**Kick-off: 80-litre two-wheeled waste bin**

Councils are moving small households and narrow streets to a smaller bin. We need a two-wheeled household waste bin with a hinged lid, in the standard 80-litre size, at 100,000 a year.

**Use.** One person fills it, wheels it to the kerb over paving and 15 mm thresholds, and brings it back. It carries 40 kg of waste. Tipping a full bin onto its wheels must take no more than 100 N at the hand, and lifting the lid no more than 15 N. It is often moved before six in the morning, so it must roll quietly.

**Emptying.** A lorry's comb lifter takes it under the front rim about 500 times in its life. The teeth enter from below and need a slot 22 mm wide and 24 mm deep, starting 19 mm behind the rim's front face. The lid must fall clear of the mouth unaided.

**Limits.** With the lid shut it is at most 500 mm wide, 600 mm deep and 1,050 mm high over everything. Empty, it weighs no more than 11 kg. EN 840-6 asks for room for a gloved hand: 120 mm along each grip of the handle and 36 mm round it.

**Environment.** Ten years outdoors, from -25 to +50 °C, in full sun. Rain stays out and leaked liquid stays in.

**Delivery and service.** Bins leave us in stacks, at least eight high, in trailers with 2.65 m of headroom. Depots finish them. A damaged lid or wheel must be changed in the street with hand tools.

**Our shop.** We mould plastics, with presses from small to very large, and have our own toolroom. Regular suppliers do sheet metal, tube bending, rotational and blow moulding, turning, cold forming, springs, rubber, die casting, plating and powder coating.

---

**What the bin has to survive**

The bin carries 40 kg of waste. With about 10 kg of bin the lifter takes 50 × 9.81 = 490 N, so I use 500 N upward on the comb receiver, and 500 N outward when the bin is tipped. One hand may tug a handle with 400 N. A user may put his whole weight on one foot above the axle to tip the bin, so 750 N goes there.

**A tub that is light, tight and stackable**

The tub must hold liquid, so one seamless piece is best. Steel sheet is the first alternative. The tub has about 1.1 m² of surface, which in 1 mm steel weighs 1.1 × 7.85 = 8.6 kg. Axle and wheels add about 3.5 kg, which already breaks the 11 kg limit. Rotational moulding gives a seamless plastic tub, but not the thin ribs that the comb needs, and a cycle of some 25 minutes means over 40,000 machine hours a year. Injection moulding at about 90 seconds needs 2,500.

So the tub is injection-moulded HDPE, UV-stabilised, which stays tough in frost. Its walls lean in by 2.1 degrees; the same taper is mould draft and lets bodies nest. The melt runs about 1.05 m from the middle of the floor to the handles. A 4.2 mm wall makes that 250 wall thicknesses; 3 mm would make it 350. I accept the extra weight.

In a stack, twelve ribs under the rim, six a side, stand on the raised edge round the mouth of the body below, 182 mm apart. Ten bodies reach 9 × 182 + 905 = 2,543 mm. The ribs are 6.5 mm thick at the root, but draft leaves 3.3 mm at the foot, on 3.5 mm of edge. Allowing a complete bin's weight for each body, each foot of only four ribs would carry 9 × 10.1 × 9.81 / 4 = 223 N, or 19 MPa. HDPE yields at about 25, but at 50 °C at about 15, and a stack that gives way can fall on someone. Twelve ribs instead of four bring the stress to 19 × 4 / 12 = 6 MPa, for about 0.2 kg more.

**Taking the lorry's comb**

The rim is a hollow flange with a skirt and a lip at the front. Thirteen ribs, 3 mm thick at the root, and two gussets on the front wall stand in one row, 24.5 mm apart, and tie lip, flange and tub together. The comb's slot is cut through the ribs, so they hold the teeth from both sides; the gussets, 73.5 mm either side of the centre, interrupt it. Two more gussets cross the front corners. If only the middle five ribs take the outward 500 N, I estimate 17 MPa; that is still to be tested. The teeth need the whole 22 × 24 mm, so the gussets and the rounded corner must be cleared out of it. A sudden jolt doubles the stress: 2 × 17 = 34 MPa is beyond yield and could drop a bin. Once the corner is cleared, only the 4.2 mm wall joins the lip to the rim, however thick the ribs are. So the lip's top must be raised until the ribs run over the slot; how far has to be worked out.

**One axis for handle and hinge**

The hand needs 36 mm between handle and rim. A hinge in that gap, with a 14 mm pin and 5 mm of wall round it, would take 24 mm of it. A hinge behind the handle would lengthen the brackets. I put the hinge inside the handle instead: two bars, 25 mm across, each with a pin running right through it and a lid ear at either end.

Each bar has 121 mm between its brackets and just under 37 mm clear of rim and lid. Treated as simply supported, it sees 400 × 121 / 4 = 12.1 N·m at mid-span. The bored section there has a modulus of 1,200 mm³, so the stress is 10 MPa.

The pins are HDPE, with a head outside and two barbs that snap out beyond the inner ear. Pliers squeeze the barbs to release the lid.

**A lid that sheds rain and falls open**

The lid is a domed HDPE tray with a 3 mm wall. Its skirt hangs 10 mm below the top of the tub's raised edge, outside it, so rain runs off without a gasket. Eight webs under its front rest on that edge. A bridge grip crosses each front corner. An estimated lid mass of 0.8 kg needs 0.8 × 9.81 × 240 / 380 = 5 N there.

The lid swings to 275 degrees, where its crown meets the tub's rear wall. If it is 30 K colder than the tub, it shrinks by 0.6 mm between inner and outer ear. The inner ears therefore locate it with 0.5 mm of play, and the outer ones have 1.5 mm, so that they don't clamp the handles.

**Tipping and rolling**

The load's centre lies about 130 mm ahead of the axle. Tipping takes about 59 N·m, or 75 N at the handle, 0.79 m above the axle. That works only if the bin can't roll back, so there is a foot step over the axle, in a recess 140 mm wide. Five ribs under it bear directly on the axle. The step ends under the rear wall, so bodies still nest.

Wheel size follows from the threshold. A 200 mm wheel climbs 15 mm with 490 × 53 / 85 = 305 N at full load; a 150 mm wheel needs 490 × 45 / 60 = 370 N. I take 200 mm. Rubber tyres, 48 mm wide, keep the noise down; bare plastic rims would rattle on paving.

The axle is 22.2 mm steel bar. With the foot on its middle and the tub on the outer yokes, it bends with 375 × 174 + 245 × 65 = 81 N·m. That gives 75 MPa, a third of the yield of S235.

**Wheels that click on and come off again**

A push-on cap is simple, but is destroyed on removal. I use a spring-loaded pin in each hub that drops into a groove near the axle's end. The groove is 2.75 mm deep, which would cut through a tube of that wall, so the axle is solid. The 6 mm pin stands 2.55 mm deep in the groove, or about 2.2 mm when the play in the bore works against it. Its spring has a rate of about 1 N/mm and is compressed by 6 mm, so it presses with about 6 N. A screwdriver through a window in the hub lifts the pin by its collar.

The hub's HDPE bore runs directly on the axle. Between hub and yoke there is 1 mm each side, because the tub's 137 mm from centre to yoke grows 0.6 mm from 20 to 50 °C.

**How the pieces are made**

We mould body, lid, hinge pins, hubs and plugs in HDPE, coloured in the melt. The body's tool needs slides for the handle bores, axle holes and foot recess; the lid's needs them under the grips and in the ears. The pins lie in the parting and need none. Suppliers saw, turn and zinc-plate the axles, cold-head and plate the lock pins, press the tyres, and coil the springs from stainless wire.

**Order of assembly**

1. Put lock pin, spring and plug into each hub, and stretch the tyre over its rim.
2. Push one wheel onto the axle until it clicks.
3. Lay the lid on the body and press both hinge pins home from outside.
4. Slide the axle through the yokes and click on the second wheel.

Bodies travel nested without wheels; the depot does the last steps without special tools.

**Check against the brief**

- Volume of 100,000 a year: met, at about 2,500 press hours for the body, of 8,760 in a year.
- Size: met, 448 × 514 × 932 mm against 500 × 600 × 1,050.
- Mass: not shown yet. The estimate of 10.1 kg is too close to the limit of 11; to be worked out from the model, then weighed.
- Capacity: met, about 85 litres to the brim for a nominal 80.
- 40 kg of waste: to be tested with a loaded bin.
- Tipping: met, 75 N of the 100 allowed, with 40 kg evenly spread.
- Lid effort: met by estimate, 5 N of at most 15.
- 15 mm threshold: to be tested with users; from a standstill a full bin needs a strong pull of about 300 N. If they can't manage it, the wheels must be larger.
- Quiet rolling: to be tested.
- Comb slot: not met. It is 22 × 24 mm, 19 mm behind the face, but its upper front corner is rounded by 10 mm and the two front gussets interrupt it. Check the whole receiver against EN 840-1 before cutting steel.
- 500 lifts: not met by the sum for a jolt; to be tested with the raised lip.
- Lid falling clear: to be tested on a lifter; its travel of 275 degrees allows it.
- Gloved hand: met as drawn, 121 and just under 37 mm for 120 and 36, with little to spare; the moulding tolerance has to fit in that.
- Rain and liquid: overlapped lid and one-piece tub; to be tested.
- Ten years, -25 to +50 °C: the floats allow for 50 °C, but full sun heats dark HDPE further, and the 1 mm at the hubs has to be worked out for that; ageing and frost impact are to be tested.
- Stacking: height met, ten high in 2.54 m of 2.65; strength to be tested, with 6 MPa in the feet of the twelve ribs against a yield of about 15 at 50 °C. Hot or long storage needs a creep test.
- Service: lid and wheels release with pliers and screwdriver; the wheel's hold against a sideways pull is to be tested.

Weak spots I accept: the thick body wall costs weight. The hub's drafted bore leaves 0.4 to 0.9 mm of play on the journal and up to 1.4 mm on the bar behind it; if that rattles, the hub needs a closer bore. Sinks will show in the flange over the nesting ribs, which are thicker than the flange.

I also accept that the lid falls shut undamped and can pinch fingers: it weighs only about 0.8 kg, and a damper could keep it from falling clear on the lorry.

**Next steps**

The model that follows doesn't have the reworked comb receiver yet. These steps hold up its release:

1. Rework the comb receiver, calculate it with the jolt and try it on a lifter.
2. Load a full stack at 50 °C.
3. Work out the mass, and the hubs' float in full sun.

design.py (build123d, millimetres) builds the pieces and their assembly, and ends with product, the parts list, where each made piece names the folder of its shop programs. Its other words: bodies: what moves as one, the first standing still; joins: how the copies of a body hold; joints: a tree, each at 0 in the pose drawn; holds_by: the pair that keeps a setting, or hand, or load; stops: copies that meet at the end of a range; rolls: how it runs on the floor; springs: their two ends; order: each copy with the way it comes from, and how far; show: about six seconds of the product at work; along: threaded on before the wire is fixed; carries: the load of its use; yearly: how many are made in a year; spec: the ratings, loads, sizes and flows of such a product; aside: pushed off its place meanwhile.

FILE: design.py
"""Two-wheeled waste bin of 80 litres, of the EN 840-1 kind."""
from math import cos, hypot, radians, tan, tau

from build123d import *


DRAFT, RIB_DRAFT, BLEND_R = 1, 0.55, 4

# Tub: its plan at the rim, leaning in by TAPER toward the floor
WALL = 4.2
RIM_Z, FLOOR_Z, TAPER = 872, 20, 2.1
TUB_HALF, TUB_FRONT, TUB_REAR = 181, -193, 180
TUB_FRONT_R, TUB_REAR_R, TUB_BOW_R = 56, 45, 840
KNEE_Z, FLOOR_REAR, FLOOR_REAR_R = 180, 57, 16  # the rear wall slopes in over the axle
FRONT_PANEL = dict(half=125, top=746, ramp=1.2, middle=3, edge=14.5, crest=0, tilt=TAPER)
SIDE_PANEL = dict(half=76, top=825, ramp=1.6, middle=2.5, edge=3, crest=36, tilt=TAPER - 0.4)
SIDE_PANEL_Y, PANEL_R = -19, 17
WAVE_PITCH, WAVE_DEPTH, WAVE_FADE = 63, 6, 8

# Foot edge and floor
FOOT_T, NOTCH_R = 3.6, 6
NOTCHES = [(104, -146, 0), (133, -135, 45), (140, -96, 90), (140, -45, 90), (140, 18, 90)]  # x, y, way the wall faces
FLOOR_RIB, FLOOR_RIB_H, FLOOR_RIBS, FLOOR_RING_R = 2.5, 9, 8, 22
GATE_Y, GATE_D, GATE_H = -40, 8, 2.4  # the pad in which the sprue is drilled off

# Rim
RIM_HALF, RIM_FRONT, RIM_REAR = 219, -235, 197  # the rear edges of rim and lid stand clear of the hand
RIM_FRONT_R, RIM_REAR_R, EDGE_R = 8, 62, 2.5
SKIRT = [(-165, 820), (0, 838), (200, 846)]  # its lower edge along the side: y, z
LIP_Y, LIP_Z, LIP_HALF, LIP_END, LIP_R = -250, 849, 188, 211, 1.5
COMB_RIB, COMB_PITCH, COMB_RIBS = 3, 24.5, 15
SLOT_Y, SLOT_W, SLOT_H, SLOT_R, SLOT_LEAD = -231, 22, 24, 10, 4  # the slot through the ribs, in which the comb's teeth sit
WATER_EDGE_H = 13
RIB, GUSSET = 5, 4
GUSSET_X, GUSSET_Z = 3 * COMB_PITCH, 752
CORNER_GUSSET_AT, CORNER_GUSSET_Z, CORNER_GUSSET_REACH = (168, -155), 725, 69
NEST_YS, NEST_X, NEST_Z, NEST_KNEE_Z, NEST_KNEE_R = (-96, -62, -28, 6, 40, 74), 197, 703, 806, 40
NEST_RIB = 6.5  # at the root; the draft halves it at the foot, which carries the stack above
TOE_X, TOE_H = 187, 6  # hooks over the water edge of the bin below in a stack

# Handle and hinge; a gloved hand has 36 round each bar and 120 along it, as EN 840-6 asks
HINGE_Y, HINGE_Z = 243, 888
OPEN_ANGLE = 274.7  # the front of the lid's crown then lies on the tub's rear wall
BAR_D, BAR_OUTER, BAR_INNER = 25, 159, 28
BRACKET_R, BRACKET_FOOT_Z, BRACKET_HEEL = 17, 760, [(205, 824), (228, 853), (256, 863)]
PIN_HEAD_D, PIN_HEAD_H = 23, 3
PIN_D, PIN_END_D, PIN_PLAY, PIN_NOSE = 18, 14, 0.4, 8
PIN_WEB, PIN_POCKETS, PIN_BLADE, PIN_SLIT, PIN_SLIT_L = 3, 16, 4, 2, 32
BARB, BARB_ARC, BARB_PLAY = 0.8, 70, 0.5

# Lid: z from its lower edge
LID_Z, LID_WALL = 875, 3
LID_HALF, LID_FRONT, LID_REAR, LID_R, LID_REAR_R, LID_BOW = 194, -203, 194, 60, 48, 4
BAND_H, BAND_STEP = 8, 1.5
SHOULDER_Z, SHOULDER_IN, SHOULDER_R = 27, 4, 8
CROWN_HALF, CROWN_FRONT, CROWN_REAR, CROWN_R, CROWN_BOW = 101, -155, 113, 25, 14
DECK_Z, CROWN_Z, CROWN_FLARE = 41, 57, 10
GRIP_AT, GRIP_ANGLE, GRIP_SPAN, GRIP_Z = (150, -138), 62, 84, 45
GRIP_W, GRIP_R, GRIP_LEAN, GRIP_FLUTE = 21, 3, 12, 2.2
GRIP_T = 6
HOLLOW_W, HOLLOW_BACK, HOLLOW_Z, HOLLOW_R, HOLLOW_FLARE = 72, 26, 15, 9, 18
EAR_T, EAR_R, EAR_BOSS, EAR_L = 5, 19, 5, 7
EAR_PLAY, EAR_FLOAT = 0.5, 1.5
EAR_BEND, EAR_BEND_R = (182, 41), 30  # where the outer rib turns toward the hinge: y, z
DRIP_IN, DRIP_T, DRIP_Z = 11, 2, 8  # drip rib
RESTS, REST_PITCH = 8, 24  # the shut lid lies on the water edge with these

# Axle, yokes and foot step
AXLE_Y = 123
AXLE_D, JOURNAL_L = 21.5, 38
AXLE_BAR, AXLE_L, AXLE_PLAY = 22.225, 430, 0.5  # 7/8 inch bar
GROOVE_D, GROOVE_W, BEVEL_D, BEVEL_L = 16, 7, 14, 7
YOKE_X, YOKE_R, YOKE_T = 137, 21, 6
STEP_HALF, STEP_R, STEP_Z, STEP_T = 85, 29, 120, 3.5  # the step ends under the rear wall, so that bodies nest
TOE_ROOM_HALF, TOE_ROOM_Y, TOE_ROOM_Z, TOE_ROOM_RISE = 72, 72, 185, 20
SADDLES, SADDLE_PITCH, SADDLE_T, SADDLE_Z, SADDLE_PROUD = 5, 26, 2.5, 105, 1.5

# Wheel: z outward from the middle of the tyre
WHEEL_R, TRACK = 100, 400
TYRE_W, TREAD_W, TREAD_DROP = 48, 38, 4
TREAD_GROOVES, TREAD_PITCH, TREAD_GROOVE, SIDE_RINGS = 6, 6, 0.5, (0.2, 0.68, 0.82)
TYRE_CORES, TYRE_CORE_D, TYRE_CORE_R, TYRE_CORE_L = 18, 16, 77, 36  # cored from the inner side so that it cures
SEAT_R, FLANGE_R, HUB_HALF, HUB_WALL = 56, 60, 22, 3
CAP_R, WEB_Z, DISH_H = 14, -3.5, 6
SPOKES, SPOKE_T, SPOKE_DIP = 9, 2.2, (43, 11)
HUB_PLAY, END_FLOAT = 0.2, 1  # the bore's play at its bottom, which the draft brings to 0.9 where the journal ends; room for the tub to grow in the sun
TYRE_GRIP = 3  # the tyre's bore is so much smaller than its seat

# Wheel lock: places along a radius of the hub
LOCK_Z, LOCK_TIP, LOCK_SEAT, LOCK_LIFT = -5, 8.2, 19, 3.5
LOCK_D, COLLAR_D, COLLAR_H, LOCK_PLAY = 6, 9, 2.5, 0.4
HOUSING_D, RELEASE_AT, RELEASE_W, RELEASE_L = 14, 16, 4, 10
SPRING_D, SPRING_WIRE, SPRING_COILS, SPRING_FREE, SPRING_L = 8.5, 0.8, 8, 25, 19
PLUG_D, PLUG_L, PLUG_WALL, PLUG_FLOOR, PLUG_PLAY, SPIGOT_D = 11, 15, 1.2, 2, 0.2, 4
TONGUE_W, TONGUE_SLIT, CATCH, CATCH_Z, CATCH_ARC, CATCH_L = 4, 1.2, 0.7, 11, 30, 3.5

UNDER_RIM = RIM_Z - WALL
SKIRT_Z = SKIRT[0][1]
EAR_Z = HINGE_Z - LID_Z
GRIP = Pos(GRIP_AT) * Rot(Z=GRIP_ANGLE)  # the right grip: x along its bridge, -y toward the lid's corner
GRIP_SKEW = tan(radians(90 - GRIP_ANGLE + DRAFT))  # the rear leg and the wall beside it run along their slide, square to the lid's side
PIN_X, CATCH_X = BAR_OUTER + EAR_FLOAT + EAR_L, BAR_INNER - EAR_PLAY - EAR_L  # the ears' faces under the hinge pin's head and under its barbs
PIN_GRIP = PIN_X - CATCH_X + BARB_PLAY
PIN_L = PIN_GRIP + PIN_NOSE
SPRING_SEAT = LOCK_SEAT + COLLAR_H
LOCK_TAIL = SPRING_SEAT + LOCK_SEAT - LOCK_TIP  # as long as the tip, so that the pin works either way round
PLUG_SEAT = SPRING_SEAT + SPRING_L
GROOVE_X = TRACK / 2 + LOCK_Z
HAND = (1, -1)
UP = (Align.CENTER, Align.CENTER, Align.MIN)


def slope(angle):
    return tan(radians(angle))


def both(shape):
    """A right-hand feature and its left-hand twin."""
    return [shape, shape.mirror(Plane.YZ)]


def rib(outline, root, root_z, plane=Plane.YZ):
    """An upright plate, root thick at height root_z and drafted from there both ways."""
    reach = root / 2 / slope(RIB_DRAFT)
    with BuildPart() as plate:
        with BuildSketch(Plane.YZ):
            add(outline) if isinstance(outline, Sketch) else Polygon(*outline, align=None)
        extrude(amount=root, both=True)
        with BuildSketch(Plane.XZ):
            Polygon((root / 2, root_z), (0, root_z + reach), (-root / 2, root_z), (0, root_z - reach), align=None)
        extrude(amount=300, both=True, mode=Mode.INTERSECT)
    return plane.location * Plane.YZ.location.inverse() * plate.part


def upright(x, y, angle):
    """The upright plane through x, y whose own x runs at that angle in plan."""
    return Plane(Pos(x, y) * Rot(Z=angle) * Plane.XZ.location)


def plan(z, half, front, rear, front_r, rear_r, bow, inset=0):
    """A level outline with round corners and a bowed front."""
    half, front, rear = half - inset, front + inset, rear - inset
    with BuildSketch(Plane.XY.offset(z)) as outline:
        with BuildLine():
            Polyline((half, front + bow), (half, rear), (-half, rear), (-half, front + bow))
            ThreePointArc((-half, front + bow), (0, front), (half, front + bow))
        make_face()
        fillet(outline.vertices().group_by(Axis.Y)[0], front_r - inset)
        fillet(outline.vertices().group_by(Axis.Y)[-1], rear_r - inset)
    return outline.sketch


def lean(z):
    return (RIM_Z - z) * slope(TAPER)


def tub_plan(z, inset=0):
    half = TUB_HALF - lean(z)
    rear, rear_r = (FLOOR_REAR + inset * 0.45, FLOOR_REAR_R) if z < KNEE_Z else (TUB_REAR - lean(z), TUB_REAR_R - lean(z) / 2)
    return plan(z, half, TUB_FRONT + lean(z), rear, TUB_FRONT_R - lean(z) / 3, rear_r, half**2 / (2 * TUB_BOW_R), inset)


def panel(inset, half, top, ramp, middle, edge, crest, tilt):
    """What a sunk panel takes out of a wall that faces -y: bowed from its middle to its edges, and waved toward the floor."""
    span, front, back, frames = half + 24, -8, edge + WAVE_DEPTH + 8, []
    with BuildPart() as sunk:
        for y in (front, back):
            grow = inset * hypot(1, ramp) - y * ramp
            radius = PANEL_R + grow / 3
            frames.append(Rot(X=-90) * plan(y, half + grow, -top - grow, 50, radius, radius, (middle - edge) * ramp))
        loft(frames)
        xs = [span * k / 12 for k in range(-12, 13)]
        for z in [RIM_Z * k / 12 for k in range(13)]:
            wave = WAVE_DEPTH * ((RIM_Z - z) / (RIM_Z - FLOOR_Z)) ** WAVE_FADE
            face = [(x, inset + middle + (edge - middle) * (x / half) ** 2 + wave * (1 - cos(tau * (x - crest) / WAVE_PITCH)) / 2) for x in xs]
            with BuildSketch(Plane.XY.offset(z)):
                with BuildLine():
                    add(Edge.make_spline([Vector(p) for p in face], parameters=xs))
                    Polyline(face[-1], (span, 2 * front), (-span, 2 * front), face[0])
                make_face()
        loft(mode=Mode.INTERSECT)
        fillet([edge for edge in sunk.edges(Select.NEW) if edge.center().Z > 1], BLEND_R + inset)
    return Rot(X=tilt) * sunk.part


def toe_room(inset):
    """The recess over the foot step, set into the tub by inset; it widens downward and toward the rear."""
    half, back = TOE_ROOM_HALF + inset, TOE_ROOM_Y - inset
    side = [(half, back), (half + HINGE_Y * slope(DRAFT), back + HINGE_Y)]
    with BuildPart() as room:
        with BuildSketch():
            Polygon(*side, *[(-x, y) for x, y in side[::-1]], align=None)
        extrude(amount=2 * TOE_ROOM_Z, taper=DRAFT)
        split(bisect_by=Plane(Pos(0, TOE_ROOM_Y, TOE_ROOM_Z) * Rot(X=TOE_ROOM_RISE)).offset(inset), keep=Keep.BOTTOM)
        fillet([edge for edge in room.edges() if edge.center().Z > 1 and edge.center().Y < HINGE_Y], BLEND_R + inset)
    return room.part


def tub(inset, top):
    """The tub as a solid, set in by inset: 0 for its outside, WALL for the room in it."""
    front = Pos(Y=TUB_FRONT + lean(0)) * panel(inset, **FRONT_PANEL)
    side = Pos(TUB_HALF - lean(0), SIDE_PANEL_Y) * Rot(Z=90) * panel(inset, **SIDE_PANEL)
    with BuildPart() as solid:
        loft([tub_plan(z, inset) for z in (FLOOR_Z + inset, KNEE_Z + inset / 3, top)], ruled=True)
        add([front, *both(side)], mode=Mode.SUBTRACT)
        if not inset:
            fillet([edge for edge in solid.edges(Select.NEW) if edge.center().Z > FLOOR_Z + 1], BLEND_R)
        fillet(solid.faces().sort_by(Axis.Z)[0].edges(), BLEND_R - inset / 2)
        add(toe_room(inset), mode=Mode.SUBTRACT)
    return solid.part


def rim_block(inset):
    """Flange, skirt and comb lip as a solid, set in by inset."""
    with BuildPart() as block:
        with BuildSketch(Plane.XY.offset(RIM_Z - inset)) as flange:
            with Locations((0, (RIM_FRONT + RIM_REAR) / 2)):
                Rectangle(2 * (RIM_HALF - inset), RIM_REAR - RIM_FRONT - 2 * inset)
            fillet(flange.vertices().group_by(Axis.Y)[0], RIM_FRONT_R - inset)
            fillet(flange.vertices().group_by(Axis.Y)[-1], RIM_REAR_R - inset)
        extrude(amount=SKIRT_Z - RIM_Z, taper=-DRAFT)
        with BuildSketch(Plane.XY.offset(LIP_Z - inset)):
            ends = [(LIP_HALF - inset / 4, LIP_Y + inset), (LIP_END - inset / 4, RIM_FRONT + inset)]
            Polygon(*ends, *[(-x, y) for x, y in ends[::-1]], align=None)
        extrude(amount=SKIRT_Z - LIP_Z, taper=-DRAFT)
        if not inset:
            fillet(block.edges().group_by(Axis.Z)[-1], EDGE_R)
            fillet(block.edges().filter_by_position(Axis.Z, LIP_Z - 0.01, LIP_Z + 0.01).sort_by(Axis.Y)[:-1], LIP_R)
            fillet(block.edges().filter_by_position(Axis.Z, LIP_Z - 0.01, LIP_Z + 0.01).sort_by(Axis.Y)[-1], EDGE_R)
    return block.part


def rim():
    """The hollow rim with the ribs of the comb receiver, its gussets and the nesting ribs."""
    top, low, front, inner = UNDER_RIM + 1, SKIRT_Z + 1, RIM_FRONT + 2, TUB_FRONT + TUB_FRONT_R
    lip = [(front, top), (front, LIP_Z - 2), (LIP_Y + 2, LIP_Z - 2), (LIP_Y + 2, low)]
    with BuildSketch() as comb:
        Polygon((inner, LIP_Z), (inner, top), *lip, (SLOT_Y + SLOT_W + 2 * SLOT_LEAD, low), align=None)
        with Locations((SLOT_Y + SLOT_W / 2, SKIRT_Z)):
            Trapezoid(SLOT_W + 1, SLOT_H, 90 - DRAFT, align=UP[1:], mode=Mode.SUBTRACT)
        fillet(comb.vertices().sort_by_distance((SLOT_Y, SKIRT_Z + SLOT_H))[0], SLOT_R)
        chamfer(comb.vertices().group_by(Axis.Y)[0].sort_by(Axis.X)[1:3], SLOT_LEAD)
    root = TUB_FRONT + lean(GUSSET_Z) + GUSSET_X**2 / (2 * TUB_BOW_R) + 2
    gusset = [(root, GUSSET_Z - 3), (root, top), *lip, (front + 1, low)]
    corner = [(-8, CORNER_GUSSET_Z - 6), (-8, top), (CORNER_GUSSET_REACH, top), (CORNER_GUSSET_REACH, SKIRT_Z + 8)]
    root, skirt = TUB_HALF - 25, RIM_HALF - 2
    with BuildSketch() as nest:
        Polygon((root, top), (root, NEST_Z), (TOE_X - 1, NEST_Z), (TOE_X + 1, NEST_Z - TOE_H), (NEST_X - 4, NEST_Z - TOE_H), (NEST_X, NEST_KNEE_Z), (skirt, SKIRT[-1][1]), (skirt, top), align=None)
        fillet(nest.vertices().sort_by_distance((NEST_X, NEST_KNEE_Z))[0], NEST_KNEE_R)
    with BuildPart() as part:
        add(rim_block(0))
        add(rim_block(WALL), mode=Mode.SUBTRACT)
        with BuildSketch(Plane.YZ):
            with BuildLine():
                ThreePointArc(*SKIRT)
                Polyline(SKIRT[-1], (SKIRT[-1][0], SKIRT_Z - 10), (SKIRT[0][0], SKIRT_Z - 10), SKIRT[0])
            make_face()
        extrude(amount=RIM_HALF + 10, both=True, mode=Mode.SUBTRACT)
        with GridLocations(COMB_PITCH, 0, COMB_RIBS, 1):
            add(rib(comb.sketch, COMB_RIB, top))
        for hand in HAND:
            add([rib(gusset, GUSSET, top, Plane.YZ.offset(hand * GUSSET_X)),
                 rib(corner, GUSSET, top, upright(hand * CORNER_GUSSET_AT[0], CORNER_GUSSET_AT[1], hand * 45 - 90)),
                 *[rib(nest.sketch, NEST_RIB, top, upright(0, y, 90 - hand * 90)) for y in NEST_YS]])
        # Water edge round the mouth
        loft([tub_plan(RIM_Z), Pos(Z=WATER_EDGE_H) * tub_plan(RIM_Z, WATER_EDGE_H * slope(DRAFT))])
    return part.part


def hinge_core(d, x, start, end):
    """A drafted bore on the hinge's axis from start to end, d across at x and wider outward."""
    with BuildPart() as core:
        with BuildSketch(Plane.YZ.offset(start)):
            with Locations((HINGE_Y, HINGE_Z)):
                Circle(d / 2 + (start - x) * slope(RIB_DRAFT))
        extrude(amount=end - start, taper=-RIB_DRAFT)
    return core.part


def handle():
    """The right handle bar between its brackets; the hinge pin runs right through it."""
    root, top = TUB_REAR - 25, UNDER_RIM + 1
    with BuildSketch() as bracket:
        with BuildLine():
            eye = CenterArc((HINGE_Y, HINGE_Z), BRACKET_R, -10, 140)
            Polyline(eye @ 1, (RIM_REAR - 5, top), (root, top), (root, BRACKET_FOOT_Z), *BRACKET_HEEL, eye @ 0)
        make_face()
    with BuildPart() as part:
        add([rib(bracket.sketch, RIB, HINGE_Z, Plane.YZ.offset(x)) for x in (BAR_OUTER - RIB / 2, BAR_INNER + RIB / 2)])
        with Locations(Location(((BAR_OUTER + BAR_INNER) / 2, HINGE_Y, HINGE_Z), (0, 90, 0))):
            Cylinder(BAR_D / 2, BAR_OUTER - BAR_INNER - RIB)
        add(hinge_core(PIN_D + PIN_PLAY, BAR_OUTER, 0, PIN_X), mode=Mode.SUBTRACT)
    return part.part


def foot(floor):
    """The foot edge that follows the floor's wavy outline, with its drain notches and the ribs inside it."""
    edge, middle = floor.outer_wire(), floor.center()
    top, low = FLOOR_Z + 1, FLOOR_Z - FLOOR_RIB_H
    levels = [(z, (top - z) * slope(DRAFT)) for z in (top, top / 2, 0)]
    spoke = rib([(FLOOR_RING_R - 1, low), (RIM_HALF, low), (RIM_HALF, top + 1), (FLOOR_RING_R - 1, top + 1)], FLOOR_RIB, top)
    points = [edge @ (k / 120) - middle for k in range(120)]
    half, depth = floor.bounding_box().size.X / 2, floor.bounding_box().size.Y / 2

    def outline(z, inset):
        return Face(Wire([Edge.make_spline([Vector(p.X * (1 - inset / half), middle.Y + p.Y * (1 - inset / depth), z) for p in points], periodic=True, parameters=list(range(121)))]))

    with BuildPart() as part:
        loft([outline(z, 0.5 + draft) for z, draft in levels])
        with BuildPart(mode=Mode.SUBTRACT):
            loft([outline(z, 0.5 + FOOT_T - draft) for z, draft in levels])
            add([Pos(Y=GATE_Y) * Rot(Z=360 * (k + 0.5) / FLOOR_RIBS) * spoke for k in range(FLOOR_RIBS)], mode=Mode.SUBTRACT)
        with BuildSketch(Plane.XZ.offset(-GATE_Y)):
            ring = FLOOR_RING_R - FLOOR_RIB
            Polygon((ring, top), (ring + 0.2, low - 1), (FLOOR_RING_R - 0.2, low - 1), (FLOOR_RING_R, top), align=None)
        revolve(axis=Axis((0, GATE_Y, 0), (0, 0, 1)))
        with Locations((0, GATE_Y, FLOOR_Z - GATE_H)):
            Cone(GATE_D / 2 + 0.5, GATE_D, GATE_H + 1, align=UP)
            Cone(GATE_D / 2, 0, GATE_H, align=UP, mode=Mode.SUBTRACT)
        with Locations(*[upright(hand * x, y, hand * angle) for x, y, angle in NOTCHES for hand in HAND]):
            with Locations((0, -1)):
                Cylinder(NOTCH_R, 24, mode=Mode.SUBTRACT)
    return part.part


def yoke(x, radius):
    """A plate under the sloping rear wall that reaches round the axle; it thins from the wall downward."""
    root, low = FLOOR_REAR - 15, FLOOR_Z + 8
    with BuildSketch() as outline:
        with BuildLine():
            eye = CenterArc((AXLE_Y, WHEEL_R), radius, -36, 34)
            Polyline(eye @ 1, (AXLE_Y + radius + 2, KNEE_Z), (root, KNEE_Z), (root, low), (FLOOR_REAR + 27, low + 2), eye @ 0)
        make_face()
    return rib(outline.sketch, YOKE_T, KNEE_Z, Plane.YZ.offset(x))


def yokes():
    """Four axle yokes, and the foot step between the inner two; its saddles put the foot's weight on the axle, and stand proud as a grip."""
    root, back, under = TOE_ROOM_Y, AXLE_Y + STEP_R - 1, STEP_Z - STEP_T
    fall, crest = (back - root) * slope(DRAFT), STEP_Z + SADDLE_PROUD
    saddle = rib([(root, crest + fall), (root, SADDLE_Z), (back - 2, SADDLE_Z), (back - 2, crest)], SADDLE_T, STEP_Z)
    cheek = yoke(STEP_HALF, STEP_R).rotate(Axis((STEP_HALF, AXLE_Y, 0), (0, 0, 1)), -RIB_DRAFT)
    with BuildPart() as part:
        with BuildSketch(Plane.YZ):
            Polygon((root, STEP_Z + fall), (root, under + fall), (back - STEP_T - 0.5, under), (back - STEP_T, WHEEL_R), (back - 0.5, WHEEL_R), (back, STEP_Z), align=None)
        extrude(amount=STEP_HALF, both=True)
        with GridLocations(SADDLE_PITCH, 0, SADDLES, 1):
            add(saddle)
        add([*both(yoke(YOKE_X - YOKE_T / 2 + (KNEE_Z - WHEEL_R) * slope(RIB_DRAFT), YOKE_R)), *both(cheek)])
        with Locations((0, AXLE_Y, WHEEL_R)):
            Cylinder((AXLE_BAR + AXLE_PLAY) / 2, 2 * YOKE_X + 2, rotation=(0, 90, 0), mode=Mode.SUBTRACT)
    return part.part

def make_body():
    outside, room = tub(0, UNDER_RIM), tub(WALL, RIM_Z + 2 * WATER_EDGE_H)
    with BuildPart() as body:
        add(outside)
        add(rim())
        add([*both(handle()), yokes()])
        add(foot(outside.faces().sort_by(Axis.Z)[0]))
        add(room, mode=Mode.SUBTRACT)
    return body.part

def hollow(inset):
    """The finger hollow under the right grip; its floor drains toward the corner."""
    out = LID_R + 20
    with BuildPart() as part:
        for z in (HOLLOW_Z - inset, CROWN_Z - 8):
            grow = inset + (z - HOLLOW_Z) * slope(HOLLOW_FLARE)
            half, back, kink = HOLLOW_W / 2 + grow, HOLLOW_BACK + grow, GRIP_W / 2 + 3 + grow / 4
            with BuildSketch(Plane.XY.offset(z).rotated((DRAFT, 0, 0))) as outline:
                Polygon((half - 2, back), (1 - half, back), (-half - 3, -out), (half - 2 + (out + kink) * GRIP_SKEW, -out), (half - 2, kink), align=None)
                fillet(outline.vertices(), HOLLOW_R + grow / 2)
        loft()
        fillet(part.faces().sort_by(Axis.Z)[0].edges(), BLEND_R + inset)
    return GRIP * part.part


def arch(y, out):
    """A line round the right grip's bridge at y across it, out beyond its underside."""
    top, foot = GRIP_Z - y * slope(DRAFT) + out, (GRIP_Z - HOLLOW_Z) * slope(GRIP_LEAN)
    near, far, low = -GRIP_SPAN / 2 + y * slope(DRAFT) - out, GRIP_SPAN / 2 - y * GRIP_SKEW + out, HOLLOW_Z - LID_WALL / 2
    lean_in = -y * slope(2 * DRAFT) / (GRIP_W / 2)
    return FilletPolyline(*[(x, y + (z - low) * lean_in, z) for x, z in ((far + foot, low), (far, top), (near, top), (near - foot, low))], radius=GRIP_R + out)


def bridge():
    """The right grip: a strap, fluted along its top."""
    bands, brims = [], [arch(hand * GRIP_W / 2, GRIP_T) for hand in HAND]
    for y, thick in ((-GRIP_W / 2, GRIP_T), (0, GRIP_T - GRIP_FLUTE), (GRIP_W / 2, GRIP_T)):
        under, over = arch(y, 0), arch(y, thick)
        bands.append(make_face([*under.edges(), *over.edges(), Line(under @ 0, over @ 0), Line(under @ 1, over @ 1)]))
    with BuildPart() as strap:
        loft(bands)
        fillet([edge for edge in strap.edges() if min(brim.distance_to(edge @ 0.5) for brim in brims) < 0.01], 1)
    return GRIP * strap.part


def lid_shell(inset):
    """The lid as a solid with its finger hollows, set in by inset: 0 for its outside, LID_WALL for the room under it."""
    edge = (LID_HALF, LID_FRONT, LID_REAR, LID_R, LID_REAR_R, LID_BOW)
    crown = (CROWN_HALF, CROWN_FRONT, CROWN_REAR, CROWN_R, CROWN_R, CROWN_BOW)
    shoulder_z, deck_z, crown_z = SHOULDER_Z - inset * 0.8, DECK_Z - inset * 1.1, CROWN_Z - inset
    with BuildPart() as shell:
        loft([plan(-inset, *edge, inset), plan(BAND_H - inset / 2, *edge, inset + 0.3), plan(BAND_H + BAND_STEP - inset / 2, *edge, inset + BAND_STEP),
              plan(shoulder_z, *edge, inset + SHOULDER_IN), plan(deck_z, *crown, inset * 0.7 - CROWN_FLARE), plan(crown_z, *crown, inset / 2)], ruled=True)
        for z, radius in ((shoulder_z, SHOULDER_R - inset), (deck_z, BLEND_R + inset), (crown_z, BLEND_R - inset)):
            fillet(shell.edges().filter_by_position(Axis.Z, z - 0.01, z + 0.01), radius)
        add(both(hollow(inset)), mode=Mode.SUBTRACT)
        if not inset:
            fillet(shell.edges(Select.NEW), 1.5)
    return shell.part


def ear(*way):
    """A rib of the lid that runs along way, in plan, from the crown to the hinge, and ends there as an ear."""
    root, path = way[0][1], [*way, (way[-1][0], HINGE_Y + 2 * EAR_R)]
    with BuildPart() as plate:
        with BuildSketch(Plane.XY.offset(EAR_Z)):
            with BuildLine():
                FilletPolyline(*path, radius=EAR_BEND_R) if len(path) > 2 else Line(*path)
                offset(amount=EAR_T / 2)
            make_face()
        extrude(amount=CROWN_Z, both=True, taper=RIB_DRAFT)
        with BuildSketch(Plane.YZ) as outline:
            Polygon((root, CROWN_Z - 4), EAR_BEND, (HINGE_Y + EAR_R / 2, EAR_Z + EAR_R - 1), (HINGE_Y + EAR_R + 4, EAR_Z), (HINGE_Y + EAR_R / 3, EAR_Z - EAR_R), (LID_REAR + 2, 0), (root, 0), align=None)
            fillet(outline.vertices().filter_by_position(Axis.X, HINGE_Y, HINGE_Y + 2 * EAR_R), EAR_R / 2)
        extrude(amount=LID_HALF, mode=Mode.INTERSECT)
    return plate.part


def ear_core(end):
    """The stepped bore through the two right ears, out to x = end."""
    return Pos(Z=-LID_Z) * (hinge_core(PIN_END_D + PIN_PLAY, CATCH_X, CATCH_X - EAR_L, BAR_OUTER) + hinge_core(PIN_D + PIN_PLAY, BAR_OUTER, BAR_OUTER - EAR_L, end))


def hinge_ribs():
    """The two right ribs from the crown to the hinge; the outer one runs out at a slant."""
    outer, inner = BAR_OUTER + EAR_FLOAT + EAR_T / 2, BAR_INNER - EAR_PLAY - EAR_T / 2
    root = CROWN_REAR - 10
    with BuildPart() as ribs:
        add([ear((inner, root)), ear((CROWN_HALF - 10, root), (outer, EAR_BEND[0]))])
        for x, way, pin in ((outer, 1, PIN_D), (inner, -1, PIN_END_D)):
            with Locations(Location((x, HINGE_Y, EAR_Z), (0, 90 * way, 0))):
                Cylinder(pin / 2 + EAR_BOSS, EAR_L - EAR_T / 2, align=UP)
        add(ear_core(PIN_X + 1), mode=Mode.SUBTRACT)
    return ribs.part


def rest(x):
    """A web between the lid's front skirt and its drip rib."""
    low, back = RIM_Z + WATER_EDGE_H - LID_Z, TUB_FRONT + x**2 / (2 * TUB_BOW_R) + DRIP_IN + DRIP_T / 2
    return rib([(LID_FRONT, low), (back, low), (back, DECK_Z), (LID_FRONT, DECK_Z)], DRIP_T, low + BAND_H, Plane.YZ.offset(x))


def make_lid():
    grips, ribs = both(bridge()), both(hinge_ribs())
    rests = [rest((k - (RESTS - 1) / 2) * REST_PITCH) for k in range(RESTS)]
    with BuildPart() as lid:
        add(lid_shell(0))
        add(ribs)
        fillet([edge for edge in lid.edges(Select.NEW) if abs(edge.center().X) > BAR_INNER and BAND_H + BAND_STEP < edge.center().Z < CROWN_Z - 7], LID_WALL / 2)
        add(grips)
        with BuildPart(mode=Mode.SUBTRACT):
            add(lid_shell(LID_WALL))
            # Drip rib, and the rests that lie on the water edge
            with BuildPart(mode=Mode.SUBTRACT):
                for inset, grow, mode in ((DRIP_IN, -0.3, Mode.ADD), (DRIP_IN + DRIP_T, 0.3, Mode.SUBTRACT)):
                    loft([Pos(Z=DRIP_Z - RIM_Z) * tub_plan(RIM_Z, inset - grow), Pos(Z=DECK_Z - RIM_Z) * tub_plan(RIM_Z, inset + grow)], mode=mode)
                add(rests)
    return lid.part


def make_hinge_pin():
    """It runs through ear, handle bar and ear. Its barbs click out beyond the inner ear, where pliers can squeeze them to free the lid."""
    r, end, head = PIN_D / 2, PIN_END_D / 2, PIN_HEAD_D / 2
    step, waist = BAR_INNER + 2 - PIN_X, r - (BAR_OUTER - BAR_INNER) * slope(RIB_DRAFT)
    land = 0.5  # of whole shank under the head
    pitch = (PIN_L - PIN_SLIT_L - land) / PIN_POCKETS
    with BuildPart() as pin:
        with BuildSketch():
            Polygon((PIN_HEAD_H, 0), (PIN_HEAD_H - 0.3, head - 3), (PIN_HEAD_H - 1, head - 2.5), (PIN_HEAD_H - 1.5, head - 0.2), (0.1, head), (0, r), (BAR_OUTER - PIN_X, r),
                    (PIN_SLIT_L + 2 - PIN_L, waist), (step + 1, waist), (step, end), (3 - PIN_L, end), (0.2 - PIN_L, end - 1), (-PIN_L, 0), align=None)
        revolve(axis=Axis.X)
        with BuildSketch(*[Rot(X=angle - BARB_ARC / 2) for angle in (0, 180)]):
            Polygon((-PIN_GRIP, end - 1), (-PIN_GRIP, end + BARB), (-PIN_GRIP - 1.5, end + BARB), (2 - PIN_L, end - 1), align=None)
        revolve(axis=Axis.X, revolution_arc=BARB_ARC)
        # Pockets leave the shank as a cross of even walls
        with BuildSketch(*[Rot(X=angle) * Pos(Z=PIN_WEB / 2) for angle in (0, 180)]):
            with Locations(((PIN_WEB - PIN_POCKETS * pitch) / 2 - land, 0)):
                with GridLocations(pitch, r + PIN_WEB, PIN_POCKETS, 2):
                    Rectangle(pitch - PIN_WEB, r)
        extrude(amount=r, taper=-DRAFT, mode=Mode.SUBTRACT)
        # Two slits free the barbs; the stiff blade between them carries the inner ear
        with BuildSketch():
            with Locations((-PIN_L, 0)):
                with GridLocations(0, PIN_BLADE + PIN_SLIT, 1, 2):
                    SlotOverall(2 * PIN_SLIT_L, PIN_SLIT)
        extrude(amount=r, both=True, taper=-DRAFT, mode=Mode.SUBTRACT)
    return pin.part


def make_axle():
    end, r, flank = AXLE_L / 2, AXLE_D / 2, GROOVE_W / 2
    half = [(AXLE_BAR / 2, end - JOURNAL_L - 1), (r, end - JOURNAL_L), (r, GROOVE_X - flank), (GROOVE_D / 2, GROOVE_X - flank), (GROOVE_D / 2, GROOVE_X + flank),
            (r, GROOVE_X + flank), (r, end - BEVEL_L), (BEVEL_D / 2, end), (0, end)]
    with BuildPart() as axle:
        with BuildSketch(Plane.XZ):
            Polygon(*[(x, -z) for x, z in half[::-1]], *half, align=None)
        revolve(axis=Axis.Z)
    return axle.part


def lock_pocket():
    """The stepped radial bore for lock pin, spring and plug."""
    with BuildPart() as pocket:
        for start, end, d, draft in ((0, LOCK_SEAT, LOCK_D + LOCK_PLAY, 0), (LOCK_SEAT, PLUG_SEAT, COLLAR_D + LOCK_PLAY, RIB_DRAFT), (PLUG_SEAT, FLANGE_R, PLUG_D, RIB_DRAFT)):
            with BuildSketch(Plane.YZ.offset(start)):
                with Locations((0, LOCK_Z)):
                    Circle(d / 2)
            extrude(amount=end - start, taper=-draft)
    return pocket.part


def make_hub():
    mouth, bottom = YOKE_X + END_FLOAT - TRACK / 2, (AXLE_L - TRACK) / 2 + 3.5
    bore, bar, step = (AXLE_D + HUB_PLAY) / 2, (AXLE_BAR + AXLE_PLAY) / 2, bottom - JOURNAL_L
    rim, under, dish = SEAT_R - HUB_WALL, WEB_Z - HUB_WALL, SPOKE_DIP[0]
    with BuildPart() as hub:
        with BuildSketch(Plane.XZ) as section:
            Polygon((0, HUB_HALF), (0, bottom), (bore, bottom), (bore + JOURNAL_L * slope(RIB_DRAFT), step), (bar, step - 0.3), (bar + 0.45, mouth), (CAP_R, mouth), (CAP_R + 0.6, under),
                    (dish + 1, under), (rim - 0.3, under + DISH_H), (rim, -HUB_HALF), (FLANGE_R, -HUB_HALF), (FLANGE_R - 0.1, 2 - HUB_HALF), (SEAT_R, HUB_WALL - HUB_HALF),
                    (SEAT_R, HUB_HALF - HUB_WALL), (FLANGE_R - 0.1, HUB_HALF - 2), (FLANGE_R, HUB_HALF), (rim + 0.5, HUB_HALF), (rim, WEB_Z + DISH_H + 1.5), (dish, WEB_Z), (CAP_R + 0.3, WEB_Z), (CAP_R, HUB_HALF), align=None)
            for corner, radius in (((dish, WEB_Z), 9), ((dish + 1, under), 12), ((rim, WEB_Z + DISH_H), 6), ((rim - 0.3, under + DISH_H), 1), ((CAP_R, HUB_HALF), 1)):
                fillet(section.vertices().sort_by_distance(corner)[0], radius)
        revolve(axis=Axis.Z)
        with PolarLocations(0, SPOKES):
            add(rib([(CAP_R - 1, HUB_HALF - 1.5), (CAP_R - 1, -HUB_HALF - 8), (rim + 1, 4 - HUB_HALF), (rim + 1, HUB_HALF - 1), SPOKE_DIP], SPOKE_T, WEB_Z, Plane.XZ))
        # Housing of the lock pin
        with BuildSketch(Plane.YZ.offset(CAP_R - 2)):
            with Locations((0, LOCK_Z)):
                Circle(HOUSING_D / 2)
        extrude(amount=rim - CAP_R + 3)
        add(rib([(dish - 3, LOCK_Z), (rim + 1, LOCK_Z), (rim + 1, under + DISH_H + 2)], HOUSING_D + 0.2, WEB_Z + DISH_H, Plane.XZ))
        add(lock_pocket(), mode=Mode.SUBTRACT)
        # Through one window a screwdriver gets under the collar and draws the pin back; the other takes the plug's barb
        with BuildSketch(Plane.XY.offset(LOCK_Z)):
            with Locations((RELEASE_AT + RELEASE_L / 2, 0)):
                Rectangle(RELEASE_L, RELEASE_W)
            with Locations((PLUG_SEAT + CATCH_Z + BARB_PLAY - CATCH_L / 2, 0)):
                Rectangle(CATCH_L, TONGUE_W + 1)
        extrude(amount=-HUB_HALF - 8, taper=-RIB_DRAFT, mode=Mode.SUBTRACT)
    return hub.part


def make_tyre():
    bore, shoulder, side = SEAT_R - TYRE_GRIP / 2, WHEEL_R - TREAD_DROP, TYRE_W / 2
    with BuildPart() as tyre:
        with BuildSketch(Plane.XZ) as section:
            with BuildLine():
                for hand in HAND:
                    Polyline((bore, 0), (bore, hand * (HUB_HALF - HUB_WALL)), (FLANGE_R, hand * (HUB_HALF - 2)), (FLANGE_R + 1, hand * HUB_HALF))
                walls = [ThreePointArc((FLANGE_R + 1, hand * HUB_HALF), (TYRE_CORE_R - 2, hand * side), (shoulder, hand * TREAD_W / 2)) for hand in HAND]
                tread = ThreePointArc((shoulder, TREAD_W / 2), (WHEEL_R, 0), (shoulder, -TREAD_W / 2))
            make_face()
            fillet(section.vertices().filter_by_position(Axis.X, shoulder - 0.1, shoulder + 0.1), 4)
            grooves = [tread @ (0.5 + (k - (TREAD_GROOVES - 1) / 2) * TREAD_PITCH / tread.length) for k in range(TREAD_GROOVES)]
            with Locations(*grooves, *[walls[0] @ share for share in SIDE_RINGS]):
                RegularPolygon(TREAD_GROOVE, 4, mode=Mode.SUBTRACT)
        revolve(axis=Axis.Z)
        with BuildSketch(Plane.XY.offset(-side - 1)):
            with PolarLocations(TYRE_CORE_R, TYRE_CORES):
                Circle(TYRE_CORE_D / 2)
        extrude(amount=TYRE_CORE_L, taper=2, mode=Mode.SUBTRACT)
    return tyre.part


def make_lock_pin():
    with BuildPart() as pin:
        with Locations((0, 0, LOCK_TIP - LOCK_SEAT)):
            Cylinder(LOCK_D / 2, LOCK_TAIL - LOCK_TIP, align=UP)
        Cylinder(COLLAR_D / 2, COLLAR_H, align=UP)
        fillet(pin.edges().filter_by(GeomType.CIRCLE), 0.3)
    return pin.part


def make_lock_spring():
    with BuildPart() as spring:
        Cylinder(SPRING_D / 2, SPRING_L, align=UP)
        Cylinder(SPRING_D / 2 - SPRING_WIRE, SPRING_L, align=UP, mode=Mode.SUBTRACT)
    return spring.part


def plug_radius(z):
    return (PLUG_D - PLUG_PLAY) / 2 + z * slope(RIB_DRAFT)


def make_plug():
    """The spring's seat. Its spigot stops the pin; its barb clicks into the hub, and the tyre then lies over its open end."""
    r, wide, tip = plug_radius(0), plug_radius(CATCH_Z), LOCK_TAIL + LOCK_LIFT - PLUG_SEAT
    with BuildPart() as plug:
        with BuildSketch(Plane.XZ):
            Polygon((0, tip), (SPIGOT_D / 2 - 0.1, tip), (SPIGOT_D / 2, 0), (r, 0), (wide, CATCH_Z), (wide - 0.1, PLUG_L),
                    (plug_radius(PLUG_L) - PLUG_WALL, PLUG_L), (r - PLUG_WALL, PLUG_FLOOR), (0, PLUG_FLOOR), align=None)
        revolve(axis=Axis.Z)
        # Two slits and a notch free the tongue
        with BuildSketch(Plane.XY.offset(PLUG_FLOOR)):
            with Locations(*[(r, hand * (TONGUE_W + TONGUE_SLIT) / 2) for hand in HAND]):
                Rectangle(PLUG_D * 0.6, TONGUE_SLIT)
        extrude(amount=PLUG_L, taper=-DRAFT, mode=Mode.SUBTRACT)
        with Locations((r, 0, CATCH_Z)):
            Box(r, TONGUE_W + TONGUE_SLIT, PLUG_L, align=UP, mode=Mode.SUBTRACT)
        with BuildSketch(upright(0, 0, -CATCH_ARC / 2)):
            Polygon((r - 0.2, CATCH_Z), (wide + CATCH, CATCH_Z), (wide + CATCH, CATCH_Z - 0.5), (r - 0.2, CATCH_Z - CATCH_L + 0.5), align=None)
        revolve(axis=Axis.Z, revolution_arc=CATCH_ARC)
    return plug.part


def along(lock, radius):
    """The point on a wheel lock's axis at that distance from the axle."""
    return list((lock * Pos(Z=radius)).position)


WHEELS = [Pos(hand * TRACK / 2, AXLE_Y, WHEEL_R) * Rot(Y=hand * 90) * Rot(Z=-90) for hand in HAND]
LOCKS = [wheel * Pos(Z=LOCK_Z) * Rot(Y=90) for wheel in WHEELS]
PINS = [Pos(hand * PIN_X, HINGE_Y, HINGE_Z) * Rot(Z=90 - hand * 90) for hand in HAND]

if __name__ == "__main__":
    hinge_pin, hub, tyre, lock_pin, lock_spring, plug = make_hinge_pin(), make_hub(), make_tyre(), make_lock_pin(), make_lock_spring(), make_plug()
    assembly = Compound(children=[
        Location() * make_body(),  # Body-1
        Pos(Z=LID_Z) * make_lid(),  # Lid-1
        *[place * hinge_pin for place in PINS],  # Hinge pin
        Pos(0, AXLE_Y, WHEEL_R) * Rot(Y=90) * make_axle(),  # Axle-1
        *[place * hub for place in WHEELS],  # Wheel hub
        *[place * tyre for place in WHEELS],  # Tyre
        *[place * Pos(Z=LOCK_SEAT) * lock_pin for place in LOCKS],  # Lock pin
        *[place * Pos(Z=SPRING_SEAT) * lock_spring for place in LOCKS],  # Lock spring
        *[place * Pos(Z=PLUG_SEAT) * plug for place in LOCKS],  # Plug
    ])


def wheel_steps(k, hand):
    return [{"put": [f"Wheel hub-{k}"]},
            *[{"put": [f"{piece}-{k}"], "from": [0, -1, 0], "travel": FLANGE_R} for piece in ("Lock pin", "Lock spring", "Plug")],
            {"put": [f"Tyre-{k}"], "from": [hand, 0, 0], "travel": TYRE_W + 2}]


GREY, BLACK = "#3b403f plastic", "#2c2c2e plastic"
SIDES = list(zip((1, 2), ("right", "left"), HAND, LOCKS))
product = {
    "name": "Two-wheeled waste bin, 80 L",
    "yearly": 100000,
    "pieces": {
        "Body": {"folder": "body", "material": "HDPE", "finish": GREY},
        "Lid": {"folder": "lid", "material": "HDPE", "finish": GREY},
        "Hinge pin": {"folder": "hinge_pin", "material": "HDPE", "finish": GREY},
        "Axle": {"folder": "axle", "material": "mild steel S235", "finish": "zinc steel"},
        "Wheel hub": {"folder": "wheel_hub", "material": "HDPE", "finish": BLACK},
        "Tyre": {"folder": "tyre", "material": "rubber NR", "finish": "black rubber"},
        "Lock pin": {"folder": "lock_pin", "material": "cold-heading steel C10C", "finish": "zinc steel"},
        "Lock spring": {"folder": "lock_spring", "material": "stainless spring steel 301", "finish": "stainless steel"},
        "Plug": {"folder": "plug", "material": "HDPE", "finish": BLACK},
    },
    "bodies": {
        "axle": ["Axle-1"],
        "bin": ["Body-1"],
        "lid": ["Lid-1", "Hinge pin-1", "Hinge pin-2"],
        **{f"{side} wheel": [f"Wheel hub-{k}", f"Tyre-{k}", f"Plug-{k}", f"Lock spring-{k}"] for k, side, _, _ in SIDES},
        **{f"{side} lock": [f"Lock pin-{k}"] for k, side, _, _ in SIDES},
    },
    "joins": [
        *[[f"Hinge pin-{k}", "Lid-1", "snap"] for k in (1, 2)],
        *[[f"Plug-{k}", f"Wheel hub-{k}", "snap"] for k in (1, 2)],
        *[[f"Tyre-{k}", f"Wheel hub-{k}", "press"] for k in (1, 2)],  # stretched over the flange into the rim's channel
    ],
    "joints": [
        {"name": "tilt", "type": "hinge", "on": "axle", "moves": "bin", "at": [0, AXLE_Y, WHEEL_R], "axis": [-1, 0, 0], "range": [0, 85], "holds_by": "hand"},  # until the handle is just off the ground
        {"name": "lid", "type": "hinge", "on": "bin", "moves": "lid", "at": [0, HINGE_Y, HINGE_Z], "axis": [-1, 0, 0], "range": [0, OPEN_ANGLE], "holds_by": "hand"},  # let go, it falls shut or open by its weight
        *[{"name": f"{side} wheel", "type": "hinge", "on": "axle", "moves": f"{side} wheel", "at": [hand * TRACK / 2, AXLE_Y, WHEEL_R], "axis": [1, 0, 0]} for _, side, hand, _ in SIDES],
        *[{"name": f"{side} lock", "type": "slide", "on": f"{side} wheel", "moves": f"{side} lock", "at": along(lock, LOCK_SEAT), "axis": [0, -1, 0], "range": [0, LOCK_LIFT]} for _, side, _, lock in SIDES],
    ],
    "stops": [
        *[{"joint": "lid", "at": at, "between": ["Lid-1", "Body-1"]} for at in (0, OPEN_ANGLE)],
        *[{"joint": f"{side} lock", "at": at, "between": [f"Lock pin-{k}", f"{piece}-{k}"]} for k, side, _, _ in SIDES for at, piece in ((0, "Wheel hub"), (LOCK_LIFT, "Plug"))],
    ],
    "springs": [{"copy": f"Lock spring-{k}", "from": [f"{side} lock", along(lock, SPRING_SEAT)], "to": [f"{side} wheel", along(lock, PLUG_SEAT)]} for k, side, _, lock in SIDES],
    "rolls": {"along": [0, 1, 0], "wheels": [[f"{side} wheel", f"Tyre-{k}"] for k, side, _, _ in SIDES]},
    "order": [
        {"group": "wheel and axle", "steps": [*wheel_steps(1, 1), {"put": ["Axle-1"], "from": [-1, 0, 0], "travel": 90, "aside": {"Lock pin-1": [0, -3, 0]}}]},
        {"group": "bin", "steps": [
            {"put": ["Body-1"]},
            {"put": ["Lid-1"], "from": [0, 0, 1], "travel": 80},
            *[{"put": [f"Hinge pin-{k}"], "from": [hand, 0, 0], "travel": PIN_L + 1} for k, _, hand, _ in SIDES],
            {"put": ["@wheel and axle"], "from": [1, 0, 0], "travel": AXLE_L}]},
        *wheel_steps(2, -1),
        {"put": ["@bin"], "from": [1, 0, 0], "travel": 90, "aside": {"Lock pin-2": [0, -3, 0]}},
    ],
    "show": [
        {"move": {"lid": OPEN_ANGLE}, "seconds": 2},
        {"move": {"lid": 0}, "seconds": 1.5},
        {"move": {"tilt": 25}, "seconds": 0.8},
        {"move": {"roll": 400}, "seconds": 1.5},
        {"move": {"tilt": 0}, "seconds": 0.7},
    ],
    "carries": [{"on": ["Body-1"], "newtons": 400}],  # 40 kg of waste

    "spec": {"size": [448, 514, 932], "loads": [
        *[{"on": "Body-1", "newtons": 400, "way": way, "at": [(BAR_OUTER + BAR_INNER) / 2, HINGE_Y, HINGE_Z]} for way in ([0, 1, 0], [0, 0, 1])],  # one hand on a bar
        {"on": "Body-1", "newtons": 750, "way": [0, 0, -1], "at": [0, AXLE_Y, STEP_Z]},  # a foot on the step
        {"on": "Body-1", "newtons": 500, "way": [0, 0, 1], "at": [0, SLOT_Y + SLOT_W / 2, SKIRT_Z + SLOT_H]},  # the lifter's comb under a full bin
        {"on": "Body-1", "newtons": 500, "way": [0, -1, 0], "at": [0, SLOT_Y, SKIRT_Z + SLOT_H / 2]},  # the comb against the lip, when the bin is tipped
    ]},
}
